**Hand-over note: automatic antenna tracker**

I visited a company that builds ground stations for drone pilots. They need an automatic antenna tracker: a small motorised pan-tilt head that keeps a flat antenna aimed at a flying drone. It goes into their own kits, about 500 a year, and their own workshop repairs it. They place it in the middle of the market, so price counts, but a wobbly head would come back.

**Aiming**
- Antenna with video receiver: 0.5 kg, up to 200 mm wide and 120 mm high, centre of mass up to 20 mm ahead of the mounting face.
- Any heading, and 0 to 90° upward. Pan 400°/s, tilt 120°/s.
- Peak torque 0.27 N m in pan, 0.98 N m in tilt.
- Aim within 3°, also in gusts of 50 km/h. Never off target for more than 2 s, whatever path the drone flies.
- It takes the drone's position from the video signal or a serial link, and finds north itself. Settings are made on the unit, without a laptop.

**Size and supply**
- At most 600 g without antenna. Base within 60 x 100 mm including its sockets. At most 180 mm tall at any tilt, antenna not counted.
- 12 to 16 V battery with an XT30 plug, typically 10 W at most.

**It must fit**
- Camera tripods: 1/4-20 screw with locating pin, ISO 1222.
- Antennas: two M3 screws 26.6 mm apart, with a 10 mm opening between them for the connector.
- The receiver, which rides with the antenna: three pins at 2.54 mm for ground, battery and video, keyed for a servo-lead plug.
- Five-pin mini XLR plugs, one for serial, one for video out and CAN.

**Field use**
- Dew and a light shower must not stop it. No IP class is asked.
- The tilt drive wears first. They want to change it without opening the base.

Processes and suppliers are open.

# The design

**What the antenna asks of the two axes**

A gust of 50 km/h presses with about 120 Pa. On 0.2 x 0.12 m, with a drag factor of 1.2, that is 3.5 N. When the wind comes at a slant, its centre shifts by about a fifth of the width, 40 mm, which gives 0.14 N m about the pan axis. The antenna's inertia about that axis is near 0.003 kg m². The 0.27 N m asked for leaves 0.13 N m to accelerate in a gust, so 400°/s (7 rad/s) is reached in 0.16 s.

I put the antenna face 35.5 mm ahead of the tilt axis. The load then asks 0.5 x 9.81 x 0.0555 = 0.27 N m in tilt. The tilt axis stands 6 mm behind the pan axis, which brings the face to 29.5 mm from it and trims the pan inertia.

**A full turn on twisting wires**

Six wires go up to the column: three for the tilt drive, three for the receiver. A slip ring would allow endless turning, but it puts brushes in the video signal and in a 2 A supply. The brief allows 2 s off target. Swinging back a full turn takes 360/400 + 0.16 = 1.1 s, so plain wires will do.

The controller allows 185° each way. The wires twist over 100 mm, between a clip in the base and a cable tie in the neck. With strands of 0.05 mm, the shear at 190° is 0.025 x 3.3 / 100 = 0.08 %. A silicone sleeve keeps them off the metal of the hollow shaft.

**The pan motor stands beside the shaft**

A small stepper, 35 mm square, gives 0.1 N m, too little to drive the column directly. A 42 mm stepper that could do so weighs about 280 g against 120 g. It would take the unit from 470 to 630 g and block the way for the wires.

So the small motor stands beside the hollow shaft and drives it 4 to 1: a 17-tooth brass pinion on a 68-tooth acetal wheel, module 0.5. At 0.8 A this holds 0.4 N m at the column; at 0.6 A, for tracking and standing, 0.3 N m. Top speed asks 267 rpm of the motor. At 0.27 N m the tooth force is 0.27 / 0.017 = 16 N, about 18 MPa at the root of the 4 mm wide acetal teeth.

The base is 48 mm wide: the motor, 4.5 mm on each side for leads, and two 2 mm walls.

**Carrying the column**

Two sealed 12 x 21 x 5 ball bearings sit 10 mm apart between centres. Wind at the tilt axis, 66 mm above the upper one, and the overhanging antenna give 0.23 + 0.24 = 0.47 N m. That is about 50 N on each bearing. The gear's push, 8 mm below the lower one, adds about 30 N there. Both are small against a static rating near 1 kN. The outer rings are pressed into the upper shell, because the antenna's moment turns with the shaft. A nut clamps the inner ones.

The shaft is 7075-T6 with a 6.8 mm bore, which lets the harness's small plugs through. One flat drives the wheel's hub. Four M2 screws and a dowel hold the neck on its flange.

The tilt axis must clear the base when the antenna faces backward: 56 mm of deck plus half of 120 mm makes 116 mm. The bracket sweeps 38 mm about the axis, so the height limit allows 142 mm. I take 124 mm.

**A stop that lies beyond one turn**

A fixed stop and a fixed pin cannot allow more than 360°. A loose bronze ring with a finger goes between them. A pin in the hub takes the finger along until it lands on a shoulder in the upper shell, 190° from straight ahead each way. The column's momentum passes from pin to ring to shell, and the gear teeth carry only what the motor adds. I estimate that the stop bears 4.5 N m, which is still to be tested. A hit at 400°/s brings 0.5 x 0.003 x 7² = 0.07 J. To stay under 4.5 N m the parts must spring by about 2°, so a buffer may be needed: to be worked out.

**Tilt: a servo between two plates**

The pan stepper would need about 10 to 1 for 0.98 N m, so 120 g and a gearbox would ride on the column. A two-shaft robot servo of 56 g has motor, gears, position sensor and driver in one case. It is rated for 0.33 N m continuously and 0.98 N m at peak. Load and bracket ask 0.28 N m.

One arm on the servo's horn would leave its output shaft to take all the sideways bending. I use two arms. The second turns on a small ball bearing on the servo's rear boss, 32 mm from the horn, so 0.27 N m of pan torque becomes a pair of 8 N forces. That bearing floats endways, and the horn alone places the bracket.

Two 4 mm plates and three standoffs close a cage round the servo. The far plate carries it on four screws. The near plate stands 0.2 mm clear, since case widths vary.

**Knowing where it points**

The controller counts steps from a home edge: a reflective sensor under a half-round steel vane. A sixteenth of a step is 0.03° at the column. The gears' 0.06 mm of play at 17 mm radius adds 0.2°. An encoder would improve this accuracy little, because the compass and the servo's position sensor err more.

The compass sits in the round nose, ahead of the motor. It is read only at the home edge with both drives idle, so that their field is a fixed offset.

A small display and two buttons on the panel serve the menu. The main board behind them carries supply, stepper driver and video decoder. A 2 A resettable fuse, a diode and a suppressor guard the input.

**Milling, turning and laser cutting for 500 a year**

Moulds or die-casting tools would weigh heavily on 500 units, and the bearing seat would still need machining. The shells, panel, neck, cage, arms and antenna plate are milled from 6061-T6, and all but the upper shell, panel and neck are anodised. Milling asks for inside corners that a cutter reaches and features that lie on few sides. Round parts are turned. The motor plate, retainer, vane and stop ring are laser-cut flat. The gears are hobbed.

**Assembly and service**

The pan joint builds into the upper shell: bearings, spacers and retainer from below, the shaft from above, then from below the wheel with its stop, the nut, and the motor on its plate. Slots let the plate slide to set the gears' mesh. The neck, harness, cage and bracket follow on top. The panel comes next with its board, and the lower shell closes the base.

The servo plugs into a socket in the neck. To change it, the workshop takes off the bracket and the cage and leaves the base shut. The panel comes out 40 mm on its leads to reach the plugs.

**Check against the brief**

- Antenna 200 x 120 mm, any heading, 0 to 90°: met, with 8 mm over the deck. Centred antennas taller than 136 mm would strike the base when facing backward.
- 0.5 kg at 20 mm: met, 0.28 of 0.33 N m in still air. A gust adds about 0.08 N m, which the servo bears only for a short time; its maker must say how long it stands 0.36 N m.
- Pan 0.27 N m: met standing, at 0.3 N m. At 400°/s, to be tested.
- Tilt 0.98 N m: just missed. The servo gives it at 6 V, but at 2 A the harness takes about 0.1 V, so the supply must be set higher or the servo be stronger. Its 120°/s under load is to be tested; if quoted without load, it falls to about 86°/s, and a faster servo is needed.
- Off target for 2 s at most: missed for now, because lost steps can break this limit, see below. The swing back alone takes 1.1 s by calculation, to be tested.
- Aim within 3°, also in gusts: to be tested. Compass and servo decide it.
- Wobble: not shown. The gears' 0.2° moves the antenna's edge 0.35 mm; the play of bearings and servo must be added.
- Life: not shown. Wires and acetal teeth (27 MPa in a swing at 0.4 N m) must outlast the servo, which needs a life test.
- Mass: 470 g budgeted, to be weighed. Even 50 g more stays under 600 g.
- Base: met, 48 x 86.5 mm over the sockets. Height: met, 162 mm at the worst tilt.
- 10 W: to be tested. The estimated 0.7 A is 8.4 W at 12 V, but would be 11.2 W at 16 V if the current did not fall. The loads must be added up at 16 V.
- Tripod, antenna and receiver fits: met, by a 1/4-20 insert with a pin hole at 14 mm, M3 holes 26.6 mm apart round a 10 mm opening, and three keyed pins at 2.54 mm. The battery and XLR plugs each have their socket, but the power socket lies only 8.2 mm below the round one, so both plugs side by side are to be tested.
- Position input, finding north and the menu: provided for, to be tested.
- Dew and showers: to be tested. The pan bearings have seals, but other gaps are open and three drains let water out. The boards need a coating, not specified yet.
- Tilt drive changed with the base shut: met.
- Cost: not costed; quotes are needed.

Other open points: there is no brake, so pan holds only under power; the buyer is still to be asked about this. Tilt has no outside stop; its ends are taught in the menu. Some 5° below level the antenna strikes the upper shell, so the cage needs a stop for when power fails. Steps lost without a detected stall stay unnoticed until the next homing. That can exceed the 2 s, so the pan motor must get an encoder on its shaft, from which the controller makes up lost steps at once. Its place is still to be worked out: the motor needs a rear shaft end for the encoder's magnet, and only 4.5 mm lie between motor and floor, so it may cost some of the 18 mm of height still free. So are its lead, which needs a plug on the main board and slack for the panel's 40 mm, and the pull of its magnet on the compass. Within 10° of a hard stop the vane shows the wrong side, and homing must touch the stop before it turns back.

I have not yet drawn the encoder into the model that follows, and the tracker can't be released without it.

design.py (build123d, millimetres) builds the pieces and their assembly, and ends with product, the parts list, where each made piece names the folder of its shop programs. Its other words: bodies: what moves as one, the first standing still; joins: how the copies of a body hold; joints: a tree, each at 0 in the pose drawn; stops: copies that meet at the end of a range; couples: gears, screws, belts and cables; followers: pushed along until they touch; cables: drawn only; order: each copy with the way it comes from, and how far; show: about six seconds of the product at work; stands: false if it is held, hung or bolted down; mounted: what a wall, door or bench holds; pushed: stays until it is moved on; in_place: wound, tied or threaded where it sits; yearly: how many are made in a year; spec: the ratings, loads, sizes and flows of such a product; drives: what moves each axis; tools: tool points with their payload. Part 1 of 3:

FILE: design.py
"""Two-axis antenna tracker: a stepper pans a column on a hollow shaft, and a servo in the column tilts the antenna bracket."""
from math import acos, cos, degrees, pi, radians, sin, tan

from build123d import *


PAN, TILT = -3, 5
PAN_TRAVEL, TILT_TRAVEL = 370, 90

# ---- Fasteners, ISO metric coarse
PITCH = {2: 0.4, 2.5: 0.45, 3: 0.5}
CLEAR, CLOSE = {2: 2.4, 3: 3.4}, {2: 2.2, 3: 3.2}  # clearance holes, ISO 273 medium and fine
# Screws, set screw and shaft nut go in with medium threadlocker, the tripod insert with the strong grade; those in the servo's case go in dry.
EDGE = 0.3  # edge break and lead-in
PRESS = 0.02  # a reamer this much under size gives a press fit, this much over a slip fit
LOW_HEAD_D, LOW_HEAD_H = 6, 2
HEAD_RECESS_D, HEAD_RECESS_DEPTH = 6.8, 1.7

# ---- Base: the pan axis is z, the panel lies toward +y
BASE_W, BASE_L = 48, 48
BASE_R = BASE_W / 2
SEAM_Z, DECK_Z, TOP_Z = 32, 56, 64
WALL = 2
DECK_BLEND, DECK_CHAMFER, DECK_CHAMFER_Y, TOP_CHAMFER = 4, 1, 19.5, 0.7
KIDNEY_R, KIDNEY_W, KIDNEY_DEPTH, KIDNEY_SPAN, KIDNEY_CHAMFER = 17.3, 8.4, 5.5, 50, 0.8
HUB_HOLE_D, HUB_HOLE_CHAMFER = 18.4, 0.5
SHELL_SCREWS = [(s * x, y) for x, y in ((20.2, -6.6), (21, 32)) for s in (1, -1)]
SHELL_RECESS_W, SHELL_RECESS_DEPTH = 7, 2.1
SHELL_SCREW_L, SHELL_THREAD = 35, 6.5
BOSS_R, COVER_R, LOWER_CORNER_R, UPPER_CORNER_R = 3, 5, 5.3, 3.2
DOWEL_D, DOWEL_L, DOWEL_PROUD, DOWEL_HOLE = 2.5, 6, 2.5, 4.5  # ISO 2338
DOWELS = [(21, 36.5), (-21, 36.5)]
BLOCK_X, BLOCK_Y, BLOCK_H, PANEL_THREAD = 16.5, 39, 7.5, 7  # corner blocks for the panel's screws
COVER_H, TURRET_CEILING_Z, TURRET_ROOM_R = 3.6, 56.5, 21.5
TRIPOD_Y, TRIPOD_BOSS_H, TRIPOD_BOSS_R, TRIPOD_PAD_R = -3.5, 13, 6.4, 6.7  # under the column and ahead of the motor
TRIPOD_DEPTH = 11.2  # blind, with room for a stud 3/8 inch long
TRIPOD_D, TRIPOD_PITCH = 6.35, 1.27  # 1/4-20 UNC tripod thread, ISO 1222
INSERT_D, INSERT_PITCH, INSERT_L, INSERT_FLANGE_D, INSERT_FLANGE_T, INSERT_SLOT = 10, 1, 8, 12, 1, 1.2
INSERT_SEAT_D, INSERT_SEAT_DEPTH = INSERT_FLANGE_D + 0.2, INSERT_FLANGE_T + 0.1
DRAINS, DRAIN_D = [(13, -9.5), (-13, -9.5), (0, 41.5)], 2
PEG_D, PEG_DEPTH, PEG_OFFSET = 5, 4.5, 14  # hole for the tripod's locating pin, ISO 1222

# ---- Panel: seen from outside, x to the right and y up; its back is z = 0
PANEL_T, PANEL_CORNER, PANEL_CHAMFER = 6, 1.2, 0.5
PANEL_SCREW_INSET = 4
PANEL_SCREWS = [(s * (BASE_R - PANEL_SCREW_INSET), h) for h in (PANEL_SCREW_INSET, DECK_Z - PANEL_SCREW_INSET) for s in (1, -1)]
BEVEL, BEVEL_INSET, BEVEL_OUT = 3, 11.5, 0.5
WINDOW_W, WINDOW_H, WINDOW_Y, WINDOW_BEVEL = 19.6, 15, 41.7, 3
WINDOW_R, WINDOW_MOUTH_R = 1.8, 2.4
BUTTON_X, BUTTON_Y, BUTTON_D, BUTTON_HOLE, BUTTON_CHAMFER = 4.75, 23.2, 2.4, 2.7, 0.2
BUTTONS = [(-BUTTON_X, BUTTON_Y), (BUTTON_X, BUTTON_Y)]
OVAL_WIDTHS, OVAL_STEP = (11, 8.5, 6), 0.4
OVAL_FLOOR = PANEL_T - len(OVAL_WIDTHS) * OVAL_STEP
SOCKET_X, SOCKET_Y, SOCKET_SCREW_X, SOCKET_D, SOCKET_L, SOCKET_FLANGE_T = 10.5, 13, 6.6, 9, 8.5, 1.2  # mini XLR, five pins
SOCKET_BODY_D, SOCKET_HOLE = 8, 8.2
SOCKET_PINS = [(2.2 * sin(radians(a)), 2.2 * cos(radians(a))) for a in (144, 72, 0, -72, -144)]
SOCKETS = [(-SOCKET_X, SOCKET_Y), (SOCKET_X, SOCKET_Y)]
SOCKET_SCREWS = [(x + s * SOCKET_SCREW_X, y) for x, y in SOCKETS for s in (1, -1)]
XT30_AT, XT30_W, XT30_H, XT30_R, XT30_L, XT30_PITCH = (-8, 4.8), 10.2, 5.2, 1.3, 9, 5  # Amass XT30
XT30_PINS = [(XT30_AT[0] + s * XT30_PITCH / 2, XT30_AT[1]) for s in (-1, 1)]
PANEL_POCKET_DEPTH, PANEL_POCKET_X, PANEL_POCKET_Y, DISPLAY_POCKET_X, DISPLAY_POCKET_Y = 2.5, 20.5, (19, 47), 15, 53
POST_H, POST_R = 1.5, 2.5
POST_THREAD = 4.2
POSTS = [(s * 18.5, h) for h in (21, 35) for s in (1, -1)]
DISPLAY_W, DISPLAY_H, DISPLAY_T, DISPLAY_Y, DISPLAY_PIN_Y = 22, 20, 2.2, 42.5, 51
DISPLAY_PINS = [(2.54 * (k - 1.5), DISPLAY_PIN_Y) for k in range(4)]
BUTTON_PROUD = 0.9
BUTTON_FLANGE_D, BUTTON_PLAY = 4.2, 0.35  # the play takes up the switch's tolerance in height
SWITCH_H, SWITCH_TRAVEL = 2.5, 0.2
BUTTON_Z = SWITCH_H - POST_H
BUTTON_FLANGE_T = PANEL_POCKET_DEPTH - BUTTON_Z - BUTTON_PLAY
BUTTON_L = OVAL_FLOOR + BUTTON_PROUD - BUTTON_Z

# ---- Boards
BOARD_T, BOARD_GAP, BOARD_HOLE = 1.6, 0.4, 2.2
SOCKET_PIN_HOLE, DISPLAY_PIN_HOLE, XT30_PIN_HOLE = 1, 1, 1.8
VIDEO_SOCKET, HARNESS_SOCKET, MOTOR_SOCKET, SENSOR_SOCKET = (15.6, 43), (6.1, 43), (-4, 43), (-14.2, 43)  # on the main board
SENSOR_BOARD_W, SENSOR_BOARD_Y, SENSOR_BOARD_R = 30, -7.5, 21
SENSOR_SCREWS = [(11.8, -12.3), (-11.8, -12.3)]
HOME_SENSOR_R, HOME_ANGLE, SENSOR_BOARD_SOCKET = 12.5, 20, (0, -16.6)  # sensor and vane are turned by this angle, so that the vane reaches round the stop pin
HOME_SENSOR_AT = (-HOME_SENSOR_R * sin(radians(HOME_ANGLE)), -HOME_SENSOR_R * cos(radians(HOME_ANGLE)))
PICO = dict(pitch=1.25, ends=4.3, width=3.7, height=4.7, mated=5.7, off_centre=0.75)  # Molex PicoBlade
GH = dict(pitch=1.25, ends=4.5, width=4.25, height=4.2, mated=7.3, off_centre=0.375)  # JST GH

# ---- Pan shaft and bearings
BEARING_BORE, BEARING_D, BEARING_W = 12, 21, 5  # 6801-2RS
BEARING_SEAT, JOURNAL_D = 20.98, 11.99  # N7 and g5: the antenna's moment turns with the shaft, so the outer rings are the tight ones
SPACER_L, SPACER_EDGE = 5, 0.2
INNER_SPACER_BORE, INNER_SPACER_D, OUTER_SPACER_BORE, OUTER_SPACER_D = BEARING_BORE + 0.1, 14.4, 18.6, BEARING_D - 0.1
SPACER_COLLAR_D, SPACER_COLLAR_L = OUTER_SPACER_BORE - 0.4, 2
BEARING_TOP_Z = 60
BEARING_LOW_Z = BEARING_TOP_Z - 2 * BEARING_W - SPACER_L
BEARING_BOSS_R, RETAINER_PCD, RETAINER_LOBE_R, RETAINER_T, RETAINER_BORE = 12.6, 28.4, 2, 1.2, 16.6
BEARING_RIB_Y, NOSE_POCKET_SPAN = 5.5, 60
RETAINER_SCREWS = [(RETAINER_PCD / 2 * cos(radians(a)), RETAINER_PCD / 2 * sin(radians(a))) for a in (30, 150, 210, 330)]
SHAFT_BORE, SHAFT_END_Z, SHAFT_FLAT, SHAFT_STEP, SHAFT_PLAY = 6.8, 33, 5.3, 0.5, 0.04
FLAT_END_Z = BEARING_LOW_Z - 0.5
SHAFT_THREAD_PITCH, SHAFT_THREAD_L, NUT_AF, NUT_T = 0.75, 5, 14, 3
SPIGOT_D, SPIGOT_H, SPIGOT_SEAT_H, FLANGE_THREAD = 9, 1.5, 2, 3.7
FLANGE_SCREWS = [(a * 4.8, b * 4.2) for a, b in ((1, 1), (-1, 1), (-1, -1), (1, -1))]
FLANGE_D = 17
NECK_DOWEL_AT, NECK_DOWEL_D, NECK_DOWEL_L, NECK_DOWEL_HOLE = (0, 6.6), 2, 5, 4.2  # ISO 2338; the neck goes on one way only

# ---- Pan drive
MODULE, PINION_TEETH, WHEEL_TEETH, BACKLASH, PRESSURE_ANGLE = 0.5, 17, 68, 0.03, 20
RATIO = WHEEL_TEETH / PINION_TEETH
MOTOR_Y = MODULE * (PINION_TEETH + WHEEL_TEETH) / 2
MOTOR_Z, MOTOR_S, MOTOR_L, MOTOR_HOLES, MOTOR_PILOT = 32.5, 35, 26, 26, 22  # NEMA 14
MOTOR_SHAFT_D, MOTOR_SHAFT_L, MOTOR_FLAT, MOTOR_CAP, MOTOR_CORNER, MOTOR_THREAD = 5, 20, 4.5, 7, 4, 4
MOTOR_LEAD_Z = MOTOR_CAP * 0.6 - MOTOR_L
MOTOR_SCREWS = [(a * MOTOR_HOLES / 2, MOTOR_Y + b * MOTOR_HOLES / 2) for a, b in ((1, 1), (-1, 1), (-1, -1), (1, -1))]
PLATE_T, PLATE_BOSS_R, PLATE_THREAD = 2, 2.4, 5
PLATE_SCREWS = [(s * 19.7, y) for y in (6, 25) for s in (1, -1)]
MESH_SETTING = 0.6  # the plate slides this far on its screws to set the gears' backlash
PLATE_EAR_R, PLATE_PRONG_X, PLATE_PRONG_Y, PLATE_GAP, PLATE_NUT_R = 2.1, 15, -15, 15, 9
WHEEL_Z, WHEEL_T, WHEEL_BORE, WHEEL_PRESS, WHEEL_FLOOR_T, WHEEL_FLOOR_HOLE = 37.2, 4, 27, 0.1, 1, 14.3
WHEEL_ROOM_R = MODULE * (WHEEL_TEETH + 2) / 2 + 0.6
VANE_T, VANE_R, VANE_RING_R, VANE_PLAY = 0.5, 14.5, 8.5, 0.2
HUB_NOSE_D, HUB_RELIEF_D, HUB_RELIEF_L, HUB_LEAD_IN = 14, 12.2, 1, 0.4
HUB_L = BEARING_LOW_Z - WHEEL_Z
PINION_L, PINION_FACE, PINION_HUB_D, PINION_SCREW_Z, PINION_BORE = 16, 5.5, 9, 14, MOTOR_SHAFT_D + PRESS
PINION_NECK_D, PINION_NECK_L = 7.2, 6.5  # the hob runs out here
SET_SCREW_D, SET_SCREW_L, SET_SCREW_KEY = 2, 2.5, 0.9
STOP_PIN_R, STOP_PIN_D, STOP_PIN_L, STOP_PIN_Z = 10.3, 3, 8, 35.5  # ISO 2338, pressed into the hub; its lower end keys the wheel and the vane
STOP_PIN_HOLE = STOP_PIN_D + 0.1
STOP_RING_T, STOP_RING_D, STOP_RING_PLAY, STOP_FINGER_W, STOP_FINGER_R = 2, 17.2, 0.2, 6, 21.5
STOP_FLOAT = 36  # the finger's swing to each side, which stops the column at 190 degrees
ABUTMENT_Z, ABUTMENT_R, ABUTMENT_W = WHEEL_Z + WHEEL_T + 0.4, 17.4, 9

# ---- Harness
WIRE_D, WIRE_PITCH, MOTOR_WIRE_D, SENSOR_WIRE_D = 1.1, 1.25, 1, 0.8
BUNDLE_D = 3 * WIRE_D  # six wires in a ring
CLIP_AT, CLIP_W, CLIP_T, CLIP_REACH = (12.3, 0.2), 5, 0.8, 4.8
CLIP_SCREW, CLIP_R = (CLIP_AT[0], CLIP_AT[1] - CLIP_REACH), BUNDLE_D / 2 + CLIP_T
SLEEVE_BORE, SLEEVE_D, SLEEVE_L, SLEEVE_Z = 5, 7, 46, SHAFT_END_Z - 0.3
TIE_Z, TIE_W, TIE_T, TIE_HEAD, TIE_BORE = 75, 2.5, 1, 4.4, 5.2
SERVO_SOCKET_AT, SERVO_SOCKET_TAIL = (-2.1, 8.5, 85.3), 3.8  # in the neck, under the servo
PANEL_PULL = 40  # the leads' service loops let the panel come out this far

# ---- Neck
NECK_W, NECK_Z, NECK_TOP_Z, NECK_KNEE_Z = 22, 66, 87.5, 76.5
NECK_FRONT_Y, NECK_HEEL_Y, NECK_REAR_Y = -8.5, 12.5, 17.7
NECK_ROUND, NECK_CHAMFER = 2.2, 1
SIDE_POCKET = [(-6.2, 68.7), (10.6, 68.7), (14.8, 77.3), (14.8, 81.3), (-6.2, 81.3)]
SIDE_POCKET_DEPTH, SIDE_POCKET_R, SIDE_POCKET_BLEND = 3, 1.6, 1
WIRE_WAY_W, WIRE_NOTCH_Z = 10, 83.8
WIRE_WELL_W, WIRE_WELL_Y, WIRE_WELL_Z, NECK_COUNTERBORE = 12, (-5, 11), 71, 4.2
PLUG_BAY_Y, PLUG_BAY_Z = 15, 79

# ---- Cage and servo: y and z from the tilt axis
TILT_Y, TILT_Z = 6, 124
CAGE_T, CAGE_W, CAGE_TOP, CAGE_SHOULDER, CAGE_ARCH, CAGE_CORNER = 4, 25.5, 12, -35.6, -36.2, 1.2
CAGE_FEET = [(8.5, -39.5), (-8.5, -39.5)]
NECK_SCREWS = [(TILT_Y + y, TILT_Z + z) for y, z in CAGE_FEET]
FOOT_R, ARCH_R = 3, 4.5
CAGE_WINDOW_W, CAGE_WINDOW_Z, CAGE_WINDOW_R = 17.6, -32.2, 2.2
CAGE_HUB_HOLE = 21
CAGE_HOLES = [(s * 9.9, z) for z in (9.4, -33) for s in (1, -1)]
CAGE_HOLE_D = 2.8
SERVO_SCREW_D, SERVO_SCREW_L, SERVO_CORNER_THREAD = 2.5, 8, 5.5  # four screws hold the servo to the far plate
SERVO_PLAY = 0.2  # the near plate stands clear of the case, whose width varies
EAR_T, EAR_R, EAR_BLEND, EAR_ROOT, RELIEF_L = 2, 2.5, 3, 1, 28
SIDE_EAR, TOP_EAR = (16, -21), (0, 15.4)
EARS = [SIDE_EAR, (-SIDE_EAR[0], SIDE_EAR[1]), TOP_EAR]
SIDE_EAR_SPAN, TOP_EAR_SPAN = (-25.2, -11.5), 3.8
STANDOFF_D = 4
STANDOFF_THREAD = 5.5
SERVO_W, SERVO_TOP, SERVO_BOTTOM, SERVO_FACE_X = 25, 11.7, -36.3, 14.8
SERVO_LEAD_AT, SERVO_SEAM_X = (-4.3, -5), 7
SERVO_LABEL_Z, SERVO_LABEL_SIZE, SERVO_MARKS = -19.5, (15.6, 14.6), [(-3.2, -16.5), (0, -19)]
SERVO_BOSS_X, SERVO_THREAD, SPLINE_D, SPLINE_TEETH, SPLINE_X = 12.7, 7, 5.9, 25, 16.4  # 25-tooth servo spline
DISC_D, DISC_X, DISC_PCD, DISC_BOSS_D, DISC_BOSS_H = 20, 13, 15, 9, 1.2
DISC_SCREWS = [(DISC_PCD / 2 * cos(radians(a)), DISC_PCD / 2 * sin(radians(a))) for a in (45, 135, 225, 315)]
IDLER_BORE, IDLER_D, IDLER_W, IDLER_LIP_D = 3, 7, 3, 6  # 683-ZZ
IDLER_SEAT, IDLER_SEAT_L = 7.01, 3.4  # the outer ring floats, so that the horn alone places the bracket sideways
STUB_D, STUB_NOSE_D, STUB_NOSE_L, STUB_BORE = 5.4, 4.3, 0.5, 3.1

# ---- Bracket
REACH, BRACKET_H, BRACKET_W = 35.5, 23.5, 35
ARM_T, ARM_BEVEL, ARM_HUB_HOLE = 4, 1.7, 9.2
ARM_SCREW_Y, ARM_SCREW_Z = -32.5, 8
ARM_SCREWS = [(ARM_SCREW_Y, ARM_SCREW_Z), (ARM_SCREW_Y, -ARM_SCREW_Z)]
ARM_POCKET_Y, ARM_POCKET_Z, ARM_POCKET_SIZE, ARM_POCKET_R, ARM_POCKET_DEPTH, ARM_POCKET_CHAMFER = -18.8, 7.4, (17, 5.2), 2.2, 2.8, 0.5
ARM_POCKET_BLEND = 0.5
ARM_SLOT_W, ARM_SLOT_L = 3.2, 0.8
ARM_HOLE_Y, ARM_HOLE_D, ARM_HOLE_CSK = -24.8, 3.2, 6.5
FACE_T, FACE_BORE, FACE_BORE_DEPTH, FACE_THROUGH, FACE_CHAMFER = 6.5, 13.6, 3.5, 10, 0.5
FACE_THREAD = 7
FACE_SCREW_Z = FACE_T - (REACH + ARM_SCREW_Y)
FACE_HOLES, FACE_HOLE_D = [(13.3, 0), (-13.3, 0), (0, 10.2), (0, -10.2)], 3.2
FACE_SLOTS, FACE_SLOT_W, FACE_SLOT_L = [(a * 11.7, b * 4.2) for a in (1, -1) for b in (1, -1)], 3.2, 4.5
LUG_H, LUG_TOP_W, LUG_BASE_W, LUG_R = 2, 4, 7.6, 1.6
DISC_T = BRACKET_W / 2 - DISC_X
DISC_L = DISC_T + DISC_BOSS_H
STUB_L = DISC_X + DISC_L - IDLER_W - SERVO_BOSS_X

# ---- Receiver lead's socket, three pins at 2.54
RECEIVER_AT, RECEIVER_DROOP, RECEIVER_YAW = (4, 53, 102), 40, 11
SHROUD, HOUSING, HOUSING_PROUD = (10.7, 4.1, 19.5), (8, 2.6), 5.6
SHROUD_KEY = 0.8  # two filled corners match the bevels of a JR servo-lead plug, which then goes in one way only

UP = (Align.CENTER, Align.CENTER, Align.MIN)
DOWN = (Align.CENTER, Align.CENTER, Align.MAX)
SUB = Mode.SUBTRACT


# ================================================================ Features that many pieces share

def turned(points):
    """A body of revolution about z through (radius, z) points."""
    with BuildPart(mode=Mode.PRIVATE) as body:
        with BuildSketch(Plane.XZ):
            with BuildLine():
                Polyline(*points, close=True)
            make_face()
        revolve(axis=Axis.Z)
    return body.part


def ring(bore, outside, length, edge=0.0):
    a, b = bore / 2, outside / 2
    if not edge:
        return turned([(a, 0), (b, 0), (b, length), (a, length)])
    return turned([(a + edge, 0), (b - edge, 0), (b, edge), (b, length - edge), (b - edge, length), (a + edge, length), (a, length - edge), (a, edge)])


def drill_depth(size, thread):
    """Depth of a blind thread's core hole, to its full diameter."""
    return thread + 1.6 * PITCH[size]


def drill_point(d):
    return d / 2 / tan(radians(59))


def tapped_hole(size, thread):
    """A blind thread that runs down from z = 0, with its core hole and the drill's point."""
    core, deep = size - PITCH[size], drill_depth(size, thread)
    return turned([(0, 0), (size / 2, 0), (size / 2, -thread), (core / 2, -thread), (core / 2, -deep), (0, -deep - drill_point(core))])


def drilled_hole(d, depth):
    return turned([(0, 0), (d / 2, 0), (d / 2, -depth), (0, -depth - drill_point(d))])


def vee_groove(a, b, top, depth):
    """A 90 degree groove with round ends from a to b, in the face z = top."""
    with BuildSketch(Plane.XY.offset(top), mode=Mode.PRIVATE) as mouth:
        SlotCenterPoint(((a[0] + b[0]) / 2, (a[1] + b[1]) / 2), b, 2 * depth)
    with BuildPart(mode=Mode.PRIVATE) as groove:
        extrude(mouth.sketch, amount=0.2 - depth, taper=45)
    return groove.part


def blended_pocket(outline, depth, blend):
    """A pocket that runs down from z = 0, with its walls blended into the floor."""
    with BuildPart(mode=Mode.PRIVATE) as pocket:
        extrude(outline, amount=depth, dir=(0, 0, -1))
        fillet(at_height(pocket, -depth), blend)
    return pocket.part


def rounded_in(sketch, radius):
    """The part of a pocket that a cutter of this radius reaches."""
    with BuildSketch(mode=Mode.PRIVATE) as reached:
        for face in sketch.faces():
            for core in Wire(face.outer_wire().edges()).offset_2d(-radius).wires():
                add(Face(core.offset_2d(radius)))
    return reached.sketch


def rounded_polygon(corners):
    """A polygon of (x, y, radius) corners."""
    with BuildSketch(mode=Mode.PRIVATE) as shape:
        with BuildLine():
            Polyline(*[c[:2] for c in corners], close=True)
        make_face()
        for x, y, r in corners:
            if r:
                fillet(shape.vertices().sort_by_distance((x, y, 0))[0], r)
    return shape.sketch


def at_height(part, z):
    return part.edges().filter_by_position(Axis.Z, z - 0.001, z + 0.001).filter_by(lambda e: e.bounding_box().size.Z < 0.001)


def openings(part):
    """The edges of the holes and pockets in a part's top face."""
    return [edge for wire in part.faces().filter_by(Plane.XY).sort_by(Axis.Z)[-1].inner_wires() for edge in wire.edges()]


def gear_outline(teeth):
    """Involute spur teeth; one of them stands on +x."""
    pitch = MODULE * teeth / 2
    base, tip, root = pitch * cos(radians(PRESSURE_ANGLE)), pitch + MODULE, pitch - 1.25 * MODULE
    involute = lambda r: tan(acos(base / r)) - acos(base / r)
    half = lambda r: (pi * MODULE / 2 - BACKLASH) / (2 * pitch) + involute(pitch) - involute(max(r, base))
    polar = lambda r, a: (r * cos(a), r * sin(a))
    start = max(base, root)
    radii = [start + (tip - start) * k / 4 for k in range(5)]
    with BuildSketch(mode=Mode.PRIVATE) as gear:
        with BuildLine():
            for a in (2 * pi * k / teeth for k in range(teeth)):
                for side in (-1, 1):
                    Spline(*[polar(r, a + side * half(r)) for r in radii])
                    if root < base:
                        Line(polar(root, a + side * half(root)), polar(base, a + side * half(base)))
                ThreePointArc(polar(tip, a - half(tip)), polar(tip, a), polar(tip, a + half(tip)))
                ThreePointArc(polar(root, a + half(root)), polar(root, a + pi / teeth), polar(root, a + 2 * pi / teeth - half(root)))
        make_face()
    return gear.sketch


# ================================================================ Base

def base_outline(inset=0, length=BASE_L):
    with BuildSketch(mode=Mode.PRIVATE) as outline:
        r = BASE_R - inset
        with BuildLine():
            ThreePointArc((-r, 0), (0, -r), (r, 0))
            Polyline((r, 0), (r, length), (-r, length), (-r, 0))
        make_face()
    return outline.sketch


def shell_room(corner, covers=False, plate_bosses=False, abutments=False, bearing_boss=False, blocks=False, tripod_pad=False, turret=False):
    """A level of the room in either shell, open toward the panel."""
    with BuildSketch(mode=Mode.PRIVATE) as room:
        add(base_outline(WALL, BASE_L + 12))
        with Locations(*SHELL_SCREWS):
            Circle(COVER_R if covers else BOSS_R, mode=SUB)
        if covers:
            with Locations((0, TRIPOD_Y + TRIPOD_BOSS_R + 1)):
                Rectangle(BASE_W, BASE_L, align=(Align.CENTER, Align.MAX), mode=SUB)
        for dowel, screw in zip(DOWELS, SHELL_SCREWS[2:]):
            SlotCenterPoint((dowel[0], (dowel[1] + screw[1]) / 2), dowel, 2 * BOSS_R, mode=SUB)
        if plate_bosses:
            for near, screw in zip(PLATE_SCREWS, SHELL_SCREWS):
                SlotCenterPoint(((near[0] + screw[0]) / 2, (near[1] + screw[1]) / 2), near, 2 * PLATE_BOSS_R, mode=SUB)
            with Locations(*[(x * (BASE_R - WALL) / abs(x), y) for x, y in PLATE_SCREWS]):
                Rectangle(2 * PLATE_BOSS_R, 2 * PLATE_BOSS_R, mode=SUB)
            Circle(WHEEL_ROOM_R)
        if abutments:
            add(stop_abutments(), mode=SUB)
        if bearing_boss:
            Circle(BEARING_BOSS_R, mode=SUB)
            with Locations(*RETAINER_SCREWS):
                Circle(RETAINER_LOBE_R, mode=SUB)
            with Locations((0, BEARING_RIB_Y)):
                Rectangle(BASE_W, BASE_L, align=(Align.CENTER, Align.MAX), mode=SUB)
        if blocks:
            with Locations(*[(s * (BLOCK_X + 10), BLOCK_Y + 15) for s in (1, -1)]):
                RectangleRounded(20, 30, BOSS_R, mode=SUB)
        if tripod_pad:
            with Locations((0, TRIPOD_Y)):
                Circle(TRIPOD_PAD_R, mode=SUB)
                Rectangle(PEG_D + 2 * WALL, BASE_R, align=(Align.CENTER, Align.MAX), mode=SUB)
        if turret:
            Circle(TURRET_ROOM_R, mode=Mode.INTERSECT)
    return rounded_in(room.sketch, corner)


def tripod_boss():
    with BuildSketch(mode=Mode.PRIVATE) as boss:
        with Locations((0, TRIPOD_Y)):
            Circle(TRIPOD_BOSS_R)
    return boss.sketch


def stop_abutments():
    """Two shoulders in the upper shell's nose, on which the stop ring's finger lands flat."""
    with BuildSketch(mode=Mode.PRIVATE) as shoulders:
        for side in (1, -1):
            with Locations(Rot(0, 0, side * STOP_FLOAT) * Pos(side * (STOP_FINGER_W + ABUTMENT_W) / 2, 0)):
                Rectangle(ABUTMENT_W, BASE_R, align=(Align.CENTER, Align.MAX))
        Circle(ABUTMENT_R, mode=SUB)
    return shoulders.sketch


def nose_pocket():
    """Lightens the upper shell ahead of the bearings."""
    with BuildSketch(mode=Mode.PRIVATE) as pocket:
        with BuildLine(mode=Mode.PRIVATE):
            middle = CenterArc((0, 0), (BEARING_BOSS_R + TURRET_ROOM_R) / 2, -90 - NOSE_POCKET_SPAN / 2, NOSE_POCKET_SPAN)
        SlotArc(middle, TURRET_ROOM_R - BEARING_BOSS_R)
    return pocket.sketch


def screw_recesses():
    """Recesses for the heads of the shell screws, open at the side."""
    with BuildSketch(mode=Mode.PRIVATE) as recesses:
        with Locations(*[(x * (1 + 4 / abs(x)), y) for x, y in SHELL_SCREWS]):
            SlotCenterToCenter(8, SHELL_RECESS_W)
    return recesses.sketch


def lower_levels():
    """Floor height and outline of each level of the lower shell's room."""
    return [(TRIPOD_BOSS_H, shell_room(LOWER_CORNER_R)),
            (BLOCK_H, shell_room(LOWER_CORNER_R) - tripod_boss()),
            (COVER_H, shell_room(LOWER_CORNER_R, blocks=True, tripod_pad=True)),
            (WALL, shell_room(LOWER_CORNER_R, covers=True, blocks=True))]


def upper_levels():
    """Ceiling height and outline of each level of the upper shell's room; each level keeps the bosses of those below it."""
    levels, bosses = [(MOTOR_Z + PLATE_T, shell_room(UPPER_CORNER_R))], {}
    for ceiling, boss in ((ABUTMENT_Z, "plate_bosses"), (BEARING_LOW_Z, "abutments"), (DECK_Z - BLOCK_H, "bearing_boss"), (DECK_Z - WALL, "blocks"), (TURRET_CEILING_Z, "turret")):
        bosses[boss] = True
        levels.append((ceiling, shell_room(UPPER_CORNER_R, **bosses)))
    return levels


def make_lower_shell():
    with BuildPart() as shell:
        extrude(base_outline(), amount=SEAM_Z)
        for floor, room in lower_levels():
            extrude(Plane.XY.offset(floor) * room, amount=SEAM_Z, dir=(0, 0, 1), mode=SUB)
        extrude(screw_recesses(), amount=SHELL_RECESS_DEPTH, dir=(0, 0, 1), mode=SUB)
        with Locations(*SHELL_SCREWS):
            Cylinder(CLEAR[3] / 2, SEAM_Z, align=UP, mode=SUB)
        with Locations(*[(x, y, SEAM_Z) for x, y in DOWELS]):
            add(drilled_hole(DOWEL_D - PRESS, DOWEL_HOLE), mode=SUB)
        with Locations((0, TRIPOD_Y)):
            for d, depth in ((INSERT_SEAT_D, INSERT_SEAT_DEPTH), (INSERT_D, TRIPOD_DEPTH - 1.6 * INSERT_PITCH), (INSERT_D - INSERT_PITCH, TRIPOD_DEPTH)):
                Cylinder(d / 2, depth, align=UP, mode=SUB)
        with Locations(*DRAINS):
            Cylinder(DRAIN_D / 2, COVER_H, align=UP, mode=SUB)
        with Locations((0, TRIPOD_Y - PEG_OFFSET)):
            Cylinder(PEG_D / 2, PEG_DEPTH, align=UP, mode=SUB)
        with Locations(*[Location((x, BASE_L, z), (-90, 0, 0)) for x, z in PANEL_SCREWS[:2]]):
            add(tapped_hole(3, PANEL_THREAD), mode=SUB)
    return shell.part


def kidneys():
    with BuildSketch(mode=Mode.PRIVATE) as pockets:
        for quarter in range(4):
            with BuildLine(mode=Mode.PRIVATE):
                middle = CenterArc((0, 0), KIDNEY_R, 90 * quarter + 45 - KIDNEY_SPAN / 2, KIDNEY_SPAN)
            SlotArc(middle, KIDNEY_W)
    return pockets.sketch


def deck_bevels():
    """Start and end of the bevel along each side of the deck."""
    return [((x, DECK_CHAMFER_Y), (x, BASE_L + 2)) for x in (BASE_R + BEVEL_OUT, -BASE_R - BEVEL_OUT)]


def make_upper_shell():
    with BuildPart() as shell:
        extrude(Plane.XY.offset(SEAM_Z) * base_outline(), amount=TOP_Z - SEAM_Z, dir=(0, 0, 1))
        extrude(Plane.XY.offset(TOP_Z) * kidneys(), amount=KIDNEY_DEPTH, dir=(0, 0, -1), mode=SUB)
        chamfer(openings(shell), KIDNEY_CHAMFER)
        with BuildSketch(Plane.XZ) as deck:  # the deck, blended into the turret
            with Locations((BASE_R, DECK_Z)):
                Rectangle(BASE_L, TOP_Z - DECK_Z + 1, align=Align.MIN)
            fillet(deck.vertices().sort_by_distance((BASE_R, DECK_Z, 0))[0], DECK_BLEND)
        revolve(axis=Axis.Z, revolution_arc=180, mode=SUB)
        add(turned([(BASE_R - TOP_CHAMFER - 1, TOP_Z + 1), (BASE_R + 1, TOP_Z - TOP_CHAMFER - 1), (BASE_R + 1, TOP_Z + 1)]), mode=SUB)
        for a, b in deck_bevels():
            add(vee_groove(a, b, DECK_Z, DECK_CHAMFER + BEVEL_OUT), mode=SUB)
        for ceiling, room in upper_levels():
            extrude(Plane.XY.offset(ceiling) * room, amount=ceiling - SEAM_Z, dir=(0, 0, -1), mode=SUB)
        extrude(Plane.XY.offset(BEARING_LOW_Z) * nose_pocket(), amount=TURRET_CEILING_Z - BEARING_LOW_Z, dir=(0, 0, 1), mode=SUB)
        seat, mouth = BEARING_SEAT / 2, HUB_HOLE_D / 2
        add(turned([(0, BEARING_LOW_Z), (seat + EDGE, BEARING_LOW_Z), (seat, BEARING_LOW_Z + EDGE), (seat, BEARING_TOP_Z), (mouth, BEARING_TOP_Z),
                    (mouth, TOP_Z - HUB_HOLE_CHAMFER), (mouth + HUB_HOLE_CHAMFER, TOP_Z), (0, TOP_Z)]), mode=SUB)
        for spots, z, hole in ((SHELL_SCREWS, SEAM_Z, tapped_hole(3, SHELL_THREAD)), (DOWELS, SEAM_Z, drilled_hole(DOWEL_D + PRESS, DOWEL_HOLE)),
                               (PLATE_SCREWS, MOTOR_Z + PLATE_T, tapped_hole(2, PLATE_THREAD)), (RETAINER_SCREWS, BEARING_LOW_Z, tapped_hole(2, PLATE_THREAD))):
            with Locations(*[Location((x, y, z), (180, 0, 0)) for x, y in spots]):
                add(hole, mode=SUB)
        with Locations(*[Location((x, BASE_L, z), (-90, 0, 0)) for x, z in PANEL_SCREWS[2:]]):
            add(tapped_hole(3, PANEL_THREAD), mode=SUB)
    return shell.part


def panel_outline():
    with BuildSketch(mode=Mode.PRIVATE) as outline:
        Rectangle(BASE_W, DECK_Z, align=(Align.CENTER, Align.MIN))
        chamfer(outline.vertices(), PANEL_CORNER)
    return outline.sketch


def panel_bevels():
    """Start and end of the three bevelled edges."""
    x, y = BASE_R + BEVEL_OUT, DECK_Z + BEVEL_OUT
    return [((-x, BEVEL_INSET), (-x, DECK_Z - BEVEL_INSET)), ((BEVEL_INSET - BASE_R, y), (BASE_R - BEVEL_INSET, y)), ((x, DECK_Z - BEVEL_INSET), (x, BEVEL_INSET))]


def panel_window(wider=0.0, corner=WINDOW_R):
    with BuildSketch(mode=Mode.PRIVATE) as window:
        with Locations((0, WINDOW_Y)):
            RectangleRounded(WINDOW_W + 2 * wider, WINDOW_H + 2 * wider, corner)
    return window.sketch


def panel_oval(width):
    with BuildSketch(mode=Mode.PRIVATE) as oval:
        SlotCenterPoint((0, BUTTON_Y), (BUTTON_X, BUTTON_Y), width)
    return oval.sketch


def xt30_opening(play=0.2):
    with BuildSketch(mode=Mode.PRIVATE) as opening:
        with Locations(XT30_AT):
            RectangleRounded(XT30_W + 2 * play, XT30_H + 2 * play, XT30_R + play)
    return opening.sketch


def panel_posts():
    """Posts for the main board; their ends centre the panel between the shells' walls."""
    with BuildSketch(mode=Mode.PRIVATE) as posts:
        for x, y in POSTS:
            end = (BASE_R - WALL - 0.1 - POST_R) * x / abs(x)
            SlotCenterPoint(((x + end) / 2, y), (end, y), 2 * POST_R)
    return posts.sketch


def panel_pocket():
    low, high = PANEL_POCKET_Y
    with BuildSketch(mode=Mode.PRIVATE) as pocket:
        with Locations((0, low)):
            Rectangle(2 * PANEL_POCKET_X, high - low, align=(Align.CENTER, Align.MIN))
            Rectangle(2 * DISPLAY_POCKET_X, DISPLAY_POCKET_Y - low, align=(Align.CENTER, Align.MIN))
        add(panel_posts(), mode=SUB)
    return rounded_in(pocket.sketch, UPPER_CORNER_R)


def make_panel():
    front = Plane.XY.offset(PANEL_T)
    with BuildPart() as panel:
        extrude(panel_outline(), amount=PANEL_T, dir=(0, 0, 1))
        chamfer(at_height(panel, PANEL_T), PANEL_CHAMFER)
        for a, b in panel_bevels():
            add(vee_groove(a, b, PANEL_T, BEVEL + BEVEL_OUT), mode=SUB)
        extrude(panel_window(), amount=PANEL_T, dir=(0, 0, 1), mode=SUB)
        loft([front.offset(-WINDOW_BEVEL) * panel_window(), front * panel_window(WINDOW_BEVEL, WINDOW_MOUTH_R)], ruled=True, mode=SUB)
        for step, width in enumerate(OVAL_WIDTHS, 1):
            extrude(front * panel_oval(width), amount=step * OVAL_STEP, dir=(0, 0, -1), mode=SUB)
        extrude(xt30_opening(), amount=PANEL_T, dir=(0, 0, 1), mode=SUB)
        extrude(panel_posts(), amount=POST_H, dir=(0, 0, -1))
        extrude(panel_pocket(), amount=PANEL_POCKET_DEPTH, dir=(0, 0, 1), mode=SUB)
        with Locations(*[(x, y, PANEL_T) for x, y in PANEL_SCREWS]):
            CounterBoreHole(CLEAR[3] / 2, HEAD_RECESS_D / 2, HEAD_RECESS_DEPTH)
        for spots, d in ((BUTTONS, BUTTON_HOLE), (SOCKETS, SOCKET_HOLE), (SOCKET_SCREWS, 2)):
            with Locations(*spots):
                Hole(d / 2)
        with Locations(*[(x, y, OVAL_FLOOR) for x, y in BUTTONS]):
            Cone(BUTTON_HOLE / 2, BUTTON_HOLE / 2 + BUTTON_CHAMFER, BUTTON_CHAMFER, align=DOWN, mode=SUB)
        with Locations(*[Location((x, y, -POST_H), (180, 0, 0)) for x, y in POSTS]):
            add(tapped_hole(2, POST_THREAD), mode=SUB)
    return panel.part


def make_button():
    r, flange = BUTTON_D / 2, BUTTON_FLANGE_D / 2
    return turned([(0, 0), (flange, 0), (flange, BUTTON_FLANGE_T), (r, BUTTON_FLANGE_T), (r, BUTTON_L - 0.2), (r - 0.2, BUTTON_L), (0, BUTTON_L)])


# ================================================================ Pan joint

def shaft_profile():
    """The outside of the pan shaft as (radius, z), from its threaded end up."""
    seat, journal, step, flange, spigot = (BEARING_BORE - SHAFT_PLAY) / 2, JOURNAL_D / 2, INNER_SPACER_D / 2, FLANGE_D / 2, (SPIGOT_D - SHAFT_PLAY) / 2
    under, top = BEARING_TOP_Z + SHAFT_STEP, NECK_Z + SPIGOT_H
    return [(seat - 0.5, SHAFT_END_Z), (seat, SHAFT_END_Z + 0.5), (seat, BEARING_LOW_Z - 0.3), (journal, BEARING_LOW_Z), (journal, BEARING_TOP_Z), (step, BEARING_TOP_Z), (step, under),
            (flange - EDGE, under), (flange, under + EDGE), (flange, NECK_Z), (spigot, NECK_Z), (spigot, top - EDGE), (spigot - EDGE, top)]


def make_pan_shaft():
    bore, top = SHAFT_BORE / 2, NECK_Z + SPIGOT_H
    with BuildPart() as shaft:
        add(turned([(bore + 0.5, SHAFT_END_Z), *shaft_profile(), (bore + EDGE, top), (bore, top - EDGE), (bore, SHAFT_END_Z + 0.5)]))
        with Locations((SHAFT_FLAT + 1, 0, SHAFT_END_Z)):
            Box(2, BEARING_BORE, FLAT_END_Z - SHAFT_END_Z, align=UP, mode=SUB)
        with Locations((*NECK_DOWEL_AT, NECK_Z)):
            add(drilled_hole(NECK_DOWEL_D - PRESS, NECK_DOWEL_HOLE), mode=SUB)
        with Locations(*[(x, y, NECK_Z) for x, y in FLANGE_SCREWS]):
            add(tapped_hole(2, FLANGE_THREAD), mode=SUB)
    return shaft.part


def make_inner_spacer():
    """Its collar centres it in the outer spacer until the shaft comes through."""
    with BuildPart() as spacer:
        add(ring(INNER_SPACER_BORE, INNER_SPACER_D, SPACER_L, SPACER_EDGE))
        with Locations((0, 0, (SPACER_L - SPACER_COLLAR_L) / 2)):
            add(ring(INNER_SPACER_BORE, SPACER_COLLAR_D, SPACER_COLLAR_L))
    return spacer.part


def make_outer_spacer():
    return ring(OUTER_SPACER_BORE, OUTER_SPACER_D, SPACER_L, SPACER_EDGE)


def retainer_outline():
    with BuildSketch(mode=Mode.PRIVATE) as outline:
        Circle(BEARING_BOSS_R)
        with Locations(*RETAINER_SCREWS):
            Circle(RETAINER_LOBE_R + 0.8)
        fillet(outline.vertices(), 2)
        Circle(RETAINER_BORE / 2, mode=SUB)
        with Locations(*RETAINER_SCREWS):
            Circle(CLOSE[2] / 2, mode=SUB)
    return outline.sketch


def make_bearing_retainer():
    with BuildPart() as retainer:
        extrude(retainer_outline(), amount=RETAINER_T, dir=(0, 0, 1))
    return retainer.part


def hub_bore(play=0.0):
    """One flat takes the torque of the pan shaft, and lets hub and vane go on one way only."""
    with BuildSketch(mode=Mode.PRIVATE) as bore:
        Circle((BEARING_BORE + play) / 2)
        with Locations((0, -SHAFT_FLAT - (SHAFT_PLAY + play) / 2)):
            Rectangle(BEARING_D, BEARING_D, align=(Align.CENTER, Align.MAX), mode=SUB)
    return bore.sketch


def hub_profile():
    """The lower nose takes the nut's force past the wheel, the knurled disc carries wheel and stop pin, and the upper nose bears on the inner ring."""
    seat, nose = (WHEEL_BORE + WHEEL_PRESS) / 2, HUB_NOSE_D / 2
    return [(nose, 0), (nose, WHEEL_FLOOR_T), (seat - HUB_LEAD_IN, WHEEL_FLOOR_T), (seat, WHEEL_FLOOR_T + HUB_LEAD_IN), (seat, WHEEL_T), (nose, WHEEL_T), (nose, HUB_L - EDGE), (nose - EDGE, HUB_L)]


def make_wheel_hub():
    with BuildPart() as hub:
        add(turned([(0, 0), *hub_profile(), (0, HUB_L)]))
        extrude(hub_bore(), amount=HUB_L, dir=(0, 0, 1), mode=SUB)
        with Locations((0, 0, HUB_L)):
            Cylinder(HUB_RELIEF_D / 2, HUB_RELIEF_L, align=DOWN, mode=SUB)
        with Locations((STOP_PIN_R, 0)):
            Hole((STOP_PIN_D - PRESS) / 2)
    return hub.part


def make_pan_wheel():
    with BuildPart() as wheel:
        extrude(gear_outline(WHEEL_TEETH), amount=WHEEL_T, dir=(0, 0, 1))
        with Locations((0, 0, WHEEL_T)):
            CounterBoreHole(WHEEL_FLOOR_HOLE / 2, WHEEL_BORE / 2, WHEEL_T - WHEEL_FLOOR_T)
            Cone(WHEEL_BORE / 2, WHEEL_BORE / 2 + EDGE, EDGE, align=DOWN, mode=SUB)
        with Locations((STOP_PIN_R, 0)):
            Hole(STOP_PIN_HOLE / 2)
    return wheel.part


def vane_outline():
    """Half a turn of bright face, whose edge crosses the home sensor at straight ahead. Flat and stop pin clock it; it is also the nut's tab washer."""
    with BuildSketch(mode=Mode.PRIVATE) as vane:
        Circle(VANE_R)
        Rectangle(3 * VANE_R, 2 * VANE_R, rotation=-HOME_ANGLE, align=(Align.CENTER, Align.MIN), mode=Mode.INTERSECT)
        Circle(VANE_RING_R)
        add(hub_bore(VANE_PLAY), mode=SUB)
        with Locations((STOP_PIN_R, 0)):
            Circle(STOP_PIN_HOLE / 2, mode=SUB)
    return vane.sketch


def make_home_vane():
    with BuildPart() as vane:
        extrude(vane_outline(), amount=VANE_T, dir=(0, 0, 1))
    return vane.part


def stop_ring_outline():
    with BuildSketch(mode=Mode.PRIVATE) as outline:
        Circle(STOP_RING_D / 2)
        with Locations((STOP_FINGER_R / 2, 0)):
            SlotOverall(STOP_FINGER_R, STOP_FINGER_W)
        fillet(outline.vertices().filter_by_position(Axis.X, HUB_NOSE_D / 2, STOP_RING_D / 2 - 0.1), 1)
        Circle((HUB_NOSE_D + STOP_RING_PLAY) / 2, mode=SUB)
    return outline.sketch


def make_stop_ring():
    """The hub's pin takes the finger along until it lands on an abutment of the upper shell: a hard stop 5 degrees past the controller's limit, good for 4.5 N m."""
    with BuildPart() as stop:
        extrude(stop_ring_outline(), amount=STOP_RING_T, dir=(0, 0, 1))
    return stop.part


def make_pinion():
    with BuildPart() as pinion:
        extrude(gear_outline(PINION_TEETH), amount=PINION_FACE, dir=(0, 0, 1))
        Cylinder(PINION_NECK_D / 2, PINION_L, align=UP)
        with Locations((0, 0, PINION_L)):
            Cylinder(PINION_HUB_D / 2, PINION_L - PINION_FACE - PINION_NECK_L, align=DOWN)
        Hole(PINION_BORE / 2)
        Cone(MOTOR_SHAFT_D / 2 + EDGE, MOTOR_SHAFT_D / 2, EDGE, align=UP, mode=SUB)
        with Locations(Location((0, 0, PINION_SCREW_Z), (0, 90, 0))):
            Cylinder(SET_SCREW_D / 2, PINION_HUB_D, align=UP, mode=SUB)
    return pinion.part


def motor_plate_outline():
    side, rear, ear_x = MOTOR_S / 2, MOTOR_Y + MOTOR_S / 2, PLATE_SCREWS[0][0] + PLATE_EAR_R
    front_ear, rear_ear = PLATE_SCREWS[0][1], PLATE_SCREWS[2][1]
    half = [(PLATE_GAP / 2, PLATE_PRONG_Y, 1), (PLATE_PRONG_X, PLATE_PRONG_Y, 2), (PLATE_PRONG_X, 0, 2), (ear_x, front_ear - 3.5, 2), (ear_x, front_ear + 3.5, 2), (side, front_ear + 3.5, 1),
            (side, rear_ear - 3, 1), (ear_x, rear_ear - 3, 2), (ear_x, rear_ear + 2.8, 2), (side - 0.5, rear_ear + 2.8, 1), (side - 0.5, rear - 1, 3)]
    with BuildSketch(mode=Mode.PRIVATE) as plate:
        add(rounded_polygon([*half, *[(-x, y, r) for x, y, r in half[::-1]], (-PLATE_GAP / 2, 0, 0), (PLATE_GAP / 2, 0, 0)]))
        Circle(PLATE_NUT_R, mode=SUB)
        with Locations((0, MOTOR_Y / 2)):
            Rectangle(PLATE_GAP - 2, MOTOR_Y, mode=SUB)
        for spots, d in (([(0, MOTOR_Y)], MOTOR_PILOT + 0.2), (MOTOR_SCREWS, CLEAR[3])):
            with Locations(*spots):
                Circle(d / 2, mode=SUB)
        with Locations(*PLATE_SCREWS):
            SlotCenterToCenter(MESH_SETTING, CLOSE[2], rotation=90, mode=SUB)
    return plate.sketch


def make_motor_plate():
    with BuildPart() as plate:
        extrude(motor_plate_outline(), amount=PLATE_T, dir=(0, 0, 1))
        with Locations(*SENSOR_SCREWS, CLIP_SCREW):
            Hole(2 / 2)
    return plate.part


# ================================================================ Column

def neck_outline():
    """The neck from the side: x is the column's y, y its z."""
    return rounded_polygon([(NECK_FRONT_Y, NECK_Z, 0), (NECK_HEEL_Y, NECK_Z, 0), (NECK_REAR_Y, NECK_KNEE_Z, 0), (NECK_REAR_Y, NECK_TOP_Z, 0), (NECK_FRONT_Y, NECK_TOP_Z, NECK_ROUND)])


def neck_side_pocket():
    return rounded_polygon([(y, z, SIDE_POCKET_R) for y, z in SIDE_POCKET])


def wire_way(width, end):
    with BuildSketch(mode=Mode.PRIVATE) as way:
        with Locations((0, WIRE_WELL_Y[0])):
            RectangleRounded(width, end - WIRE_WELL_Y[0], UPPER_CORNER_R, align=(Align.CENTER, Align.MIN))
    return way.sketch


def neck_levels():
    """Floor height and outline of the notch for the leads, the bay for the servo's plug, and the well for the sleeve."""
    bay = wire_way(WIRE_WELL_W, PLUG_BAY_Y)
    return [(WIRE_NOTCH_Z, wire_way(WIRE_WAY_W, NECK_REAR_Y + 6) + bay), (PLUG_BAY_Z, bay), (WIRE_WELL_Z, wire_way(WIRE_WELL_W, WIRE_WELL_Y[1]))]


def make_neck():
    with BuildPart() as neck:
        extrude(Plane.YZ * neck_outline(), amount=NECK_W / 2, dir=(1, 0, 0), both=True)
        sides = neck.faces().filter_by(Axis.X).edges()
        chamfer(sides.filter_by(lambda e: e.center().Z > NECK_Z + 1), NECK_CHAMFER)
        pocket = Plane.YZ.offset(NECK_W / 2) * blended_pocket(neck_side_pocket(), SIDE_POCKET_DEPTH, SIDE_POCKET_BLEND)
        add(pocket, mode=SUB)
        mirror(pocket, about=Plane.YZ, mode=SUB)
        for floor, way in neck_levels():
            extrude(Plane.XY.offset(floor) * way, amount=NECK_TOP_Z, dir=(0, 0, 1), mode=SUB)
        with Locations(NECK_DOWEL_AT):
            Cylinder((NECK_DOWEL_D + PRESS) / 2, NECK_TOP_Z, align=UP, mode=SUB)
        bore, seat = SHAFT_BORE / 2, SPIGOT_D / 2
        add(turned([(0, NECK_Z), (seat + EDGE, NECK_Z), (seat, NECK_Z + EDGE), (seat, NECK_Z + SPIGOT_SEAT_H), (bore, NECK_Z + SPIGOT_SEAT_H), (bore, WIRE_WELL_Z), (0, WIRE_WELL_Z)]), mode=SUB)
        with Locations(*[(x, y, NECK_TOP_Z) for x, y in FLANGE_SCREWS]):
            CounterBoreHole(CLOSE[2] / 2, NECK_COUNTERBORE / 2, NECK_TOP_Z - WIRE_WELL_Z)
        with Locations(*[Plane.YZ * Pos(y, z) for y, z in NECK_SCREWS]):
            Cylinder(3 / 2, NECK_W, mode=SUB)
    return neck.part


def cage_frame():
    """The thick part of a cage plate, about the tilt axis."""
    w, (foot_y, foot_z) = CAGE_W / 2, CAGE_FEET[0]
    out, low = foot_y + FOOT_R, foot_z - FOOT_R
    half = [(foot_y - FOOT_R - 1.1, CAGE_ARCH, ARCH_R - 1.5), (foot_y - FOOT_R + 0.6, low, FOOT_R - 0.2), (out, low, FOOT_R), (out, CAGE_SHOULDER - 1.7, 2), (w, CAGE_SHOULDER, 2), (w, CAGE_TOP, CAGE_CORNER)]
    return rounded_polygon([*half, *[(-y, z, r) for y, z, r in half[::-1]]])

def cage_outline():
    """The frame with its three ears."""
    w, (ear_y, ear_z) = CAGE_W / 2, SIDE_EAR
    with BuildSketch(mode=Mode.PRIVATE) as outline:
        add(cage_frame())
        for side in (1, -1):
            add(tangent_lobe((side * ear_y, ear_z), (side * w, SIDE_EAR_SPAN[0]), (side * w, SIDE_EAR_SPAN[1])))
        add(tangent_lobe(TOP_EAR, (-TOP_EAR_SPAN, CAGE_TOP), (TOP_EAR_SPAN, CAGE_TOP)))
        roots = [*[(s * w, z) for s in (1, -1) for z in SIDE_EAR_SPAN], (-TOP_EAR_SPAN, CAGE_TOP), (TOP_EAR_SPAN, CAGE_TOP)]
        fillet([outline.vertices().sort_by_distance((*root, 0))[0] for root in roots], EAR_BLEND)
    return outline.sketch


def tangent_lobe(centre, a, b):
    """An ear round centre, with straight flanks that run to a and b."""
    centre, a, b = Vector(centre), Vector(a), Vector(b)
    touch = lambda p, other: max((centre + ((p - centre).normalized() * EAR_R).rotate(Axis.Z, s * degrees(acos(EAR_R / (p - centre).length))) for s in (1, -1)),
                                 key=lambda q: (q - p).normalized().dot(p - other))
    left, right = touch(a, b), touch(b, a)
    with BuildSketch(mode=Mode.PRIVATE) as lobe:
        with BuildLine():
            Polyline(left, a, b, right)
            ThreePointArc(right, centre + ((left + right) / 2 - centre).normalized() * EAR_R, left)
        make_face()
    return lobe.sketch


def cage_window():
    with BuildSketch(mode=Mode.PRIVATE) as window:
        RectangleRounded(CAGE_WINDOW_W, -CAGE_WINDOW_Z, CAGE_WINDOW_R, align=(Align.CENTER, Align.MAX))
        Circle(CAGE_HUB_HOLE / 2)
    return window.sketch


def ear_reliefs():
    """What is taken off the outside of the ears, blended into the frame."""
    with BuildPart(mode=Mode.PRIVATE) as relief:
        with Locations(*[(s * (CAGE_W / 2 + 5), SIDE_EAR[1], EAR_T) for s in (1, -1)]):
            Box(10, RELIEF_L, CAGE_T, align=UP)
        with Locations((0, CAGE_TOP + 5, EAR_T)):
            Box(RELIEF_L, 10, CAGE_T, align=UP)
        fillet(at_height(relief, EAR_T), EAR_ROOT)
    return relief.part


def make_cage_plate():
    with BuildPart() as plate:
        extrude(cage_outline(), amount=CAGE_T, dir=(0, 0, 1))
        add(ear_reliefs(), mode=SUB)
        extrude(cage_window(), amount=CAGE_T, dir=(0, 0, 1), mode=SUB)
        for spots, d in ((CAGE_HOLES, CAGE_HOLE_D), (CAGE_FEET, CLOSE[3]), (EARS, CLOSE[2])):
            with Locations(*spots):
                Hole(d / 2)
    return plate.part


def make_standoff():
    with BuildPart() as standoff:
        Cylinder(STANDOFF_D / 2, NECK_W, align=UP)
        with Locations(Pos(0, 0, NECK_W), Rot(180, 0, 0)):
            add(tapped_hole(2, STANDOFF_THREAD), mode=SUB)
    return standoff.part


# ================================================================ Bracket


def hub_disc():
    """The body that horn and idler hub share: a disc with four M3 threads and a pilot for the arm."""
    r, boss = DISC_D / 2, DISC_BOSS_D / 2
    with BuildPart(mode=Mode.PRIVATE) as disc:
        add(turned([(0, 0), (r - EDGE, 0), (r, EDGE), (r, DISC_T - EDGE), (r - EDGE, DISC_T), (boss, DISC_T), (boss, DISC_L - EDGE), (boss - EDGE, DISC_L), (0, DISC_L)]))
        with Locations(*DISC_SCREWS):
            Hole(3 / 2)
    return disc.part


def make_idler_hub():
    with BuildPart() as hub:
        add(hub_disc())
        with Locations((0, 0, DISC_L)):
            CounterBoreHole(IDLER_LIP_D / 2, IDLER_SEAT / 2, IDLER_SEAT_L)
        chamfer(openings(hub), EDGE)
    return hub.part


def make_idler_stub():
    """Carries the idler bearing's inner ring on the servo's rear boss."""
    body = STUB_L - STUB_NOSE_L
    return turned([(STUB_BORE / 2, 0), (STUB_D / 2, 0), (STUB_D / 2, body), (STUB_NOSE_D / 2, body), (STUB_NOSE_D / 2, STUB_L), (STUB_BORE / 2, STUB_L)])


def arm_outline():
    h = BRACKET_H / 2
    with BuildSketch(mode=Mode.PRIVATE) as outline:
        with BuildLine():
            ThreePointArc((0, -h), (h, 0), (0, h))
            Polyline((0, h), (-REACH, h), (-REACH, -h), (0, -h))
        make_face()
    return outline.sketch


def arm_pockets():
    with BuildSketch(mode=Mode.PRIVATE) as pockets:
        with Locations((ARM_POCKET_Y, ARM_POCKET_Z), (ARM_POCKET_Y, -ARM_POCKET_Z)):
            RectangleRounded(*ARM_POCKET_SIZE, ARM_POCKET_R)
    return pockets.sketch


def arm_slots():
    with BuildSketch(mode=Mode.PRIVATE) as slots:
        with PolarLocations(DISC_PCD / 2, 8):
            SlotCenterToCenter(ARM_SLOT_L, ARM_SLOT_W)
    return slots.sketch


def arm_recesses():
    """Recesses for the low heads, open to the front; the thin rim beside them is run out."""
    with BuildSketch(mode=Mode.PRIVATE) as recesses:
        for y, z in ARM_SCREWS:
            SlotCenterPoint((y - 3, z), (y, z), HEAD_RECESS_D)
            SlotCenterPoint((y - 3, z * 1.3), (y, z), HEAD_RECESS_D)
    return recesses.sketch


def make_arm():
    outside = Plane.XY.offset(ARM_T)
    with BuildPart() as arm:
        extrude(arm_outline(), amount=ARM_T, dir=(0, 0, 1))
        chamfer(at_height(arm, ARM_T).sort_by(Axis.X)[0], ARM_BEVEL)
        add(outside * blended_pocket(arm_pockets(), ARM_POCKET_DEPTH, ARM_POCKET_BLEND), mode=SUB)
        chamfer(openings(arm), ARM_POCKET_CHAMFER)
        extrude(outside * arm_recesses(), amount=HEAD_RECESS_DEPTH, dir=(0, 0, -1), mode=SUB)
        extrude(arm_slots(), amount=ARM_T, dir=(0, 0, 1), mode=SUB)
        Hole(ARM_HUB_HOLE / 2)
        Cone(ARM_HUB_HOLE / 2 + EDGE, ARM_HUB_HOLE / 2, EDGE, align=UP, mode=SUB)
        with Locations(*ARM_SCREWS):
            Hole(CLOSE[3] / 2)
        with Locations((ARM_HOLE_Y, 0, ARM_T)):
            CounterSinkHole(ARM_HOLE_D / 2, ARM_HOLE_CSK / 2, counter_sink_angle=90)
    return arm.part


def face_outline():
    w, h = BRACKET_W / 2, BRACKET_H / 2
    half = [(w, h, 0), (LUG_BASE_W / 2, h, LUG_R + 1), (LUG_TOP_W / 2, h + LUG_H, LUG_R), (-LUG_TOP_W / 2, h + LUG_H, LUG_R), (-LUG_BASE_W / 2, h, LUG_R + 1), (-w, h, 0)]
    return rounded_polygon([*half, *[(-x, -y, r) for x, y, r in half]])


def face_slots():
    with BuildSketch(mode=Mode.PRIVATE) as slots:
        with Locations(*FACE_SLOTS):
            SlotCenterToCenter(FACE_SLOT_L, FACE_SLOT_W)
    return slots.sketch


def make_antenna_plate():
    with BuildPart() as plate:
        extrude(face_outline(), amount=FACE_T, dir=(0, 0, 1))
        extrude(face_slots(), amount=FACE_T, dir=(0, 0, 1), mode=SUB)
        with Locations((0, 0, FACE_T)):
            CounterBoreHole(FACE_THROUGH / 2, FACE_BORE / 2, FACE_BORE_DEPTH)
        chamfer(openings(plate), FACE_CHAMFER)
        with Locations(*FACE_HOLES):
            Hole(FACE_HOLE_D / 2)
        with Locations(*[Location((s * BRACKET_W / 2, h * ARM_SCREW_Z, FACE_SCREW_Z), (0, s * 90, 0)) for s in (1, -1) for h in (1, -1)]):
            add(tapped_hole(3, FACE_THREAD), mode=SUB)
    return plate.part
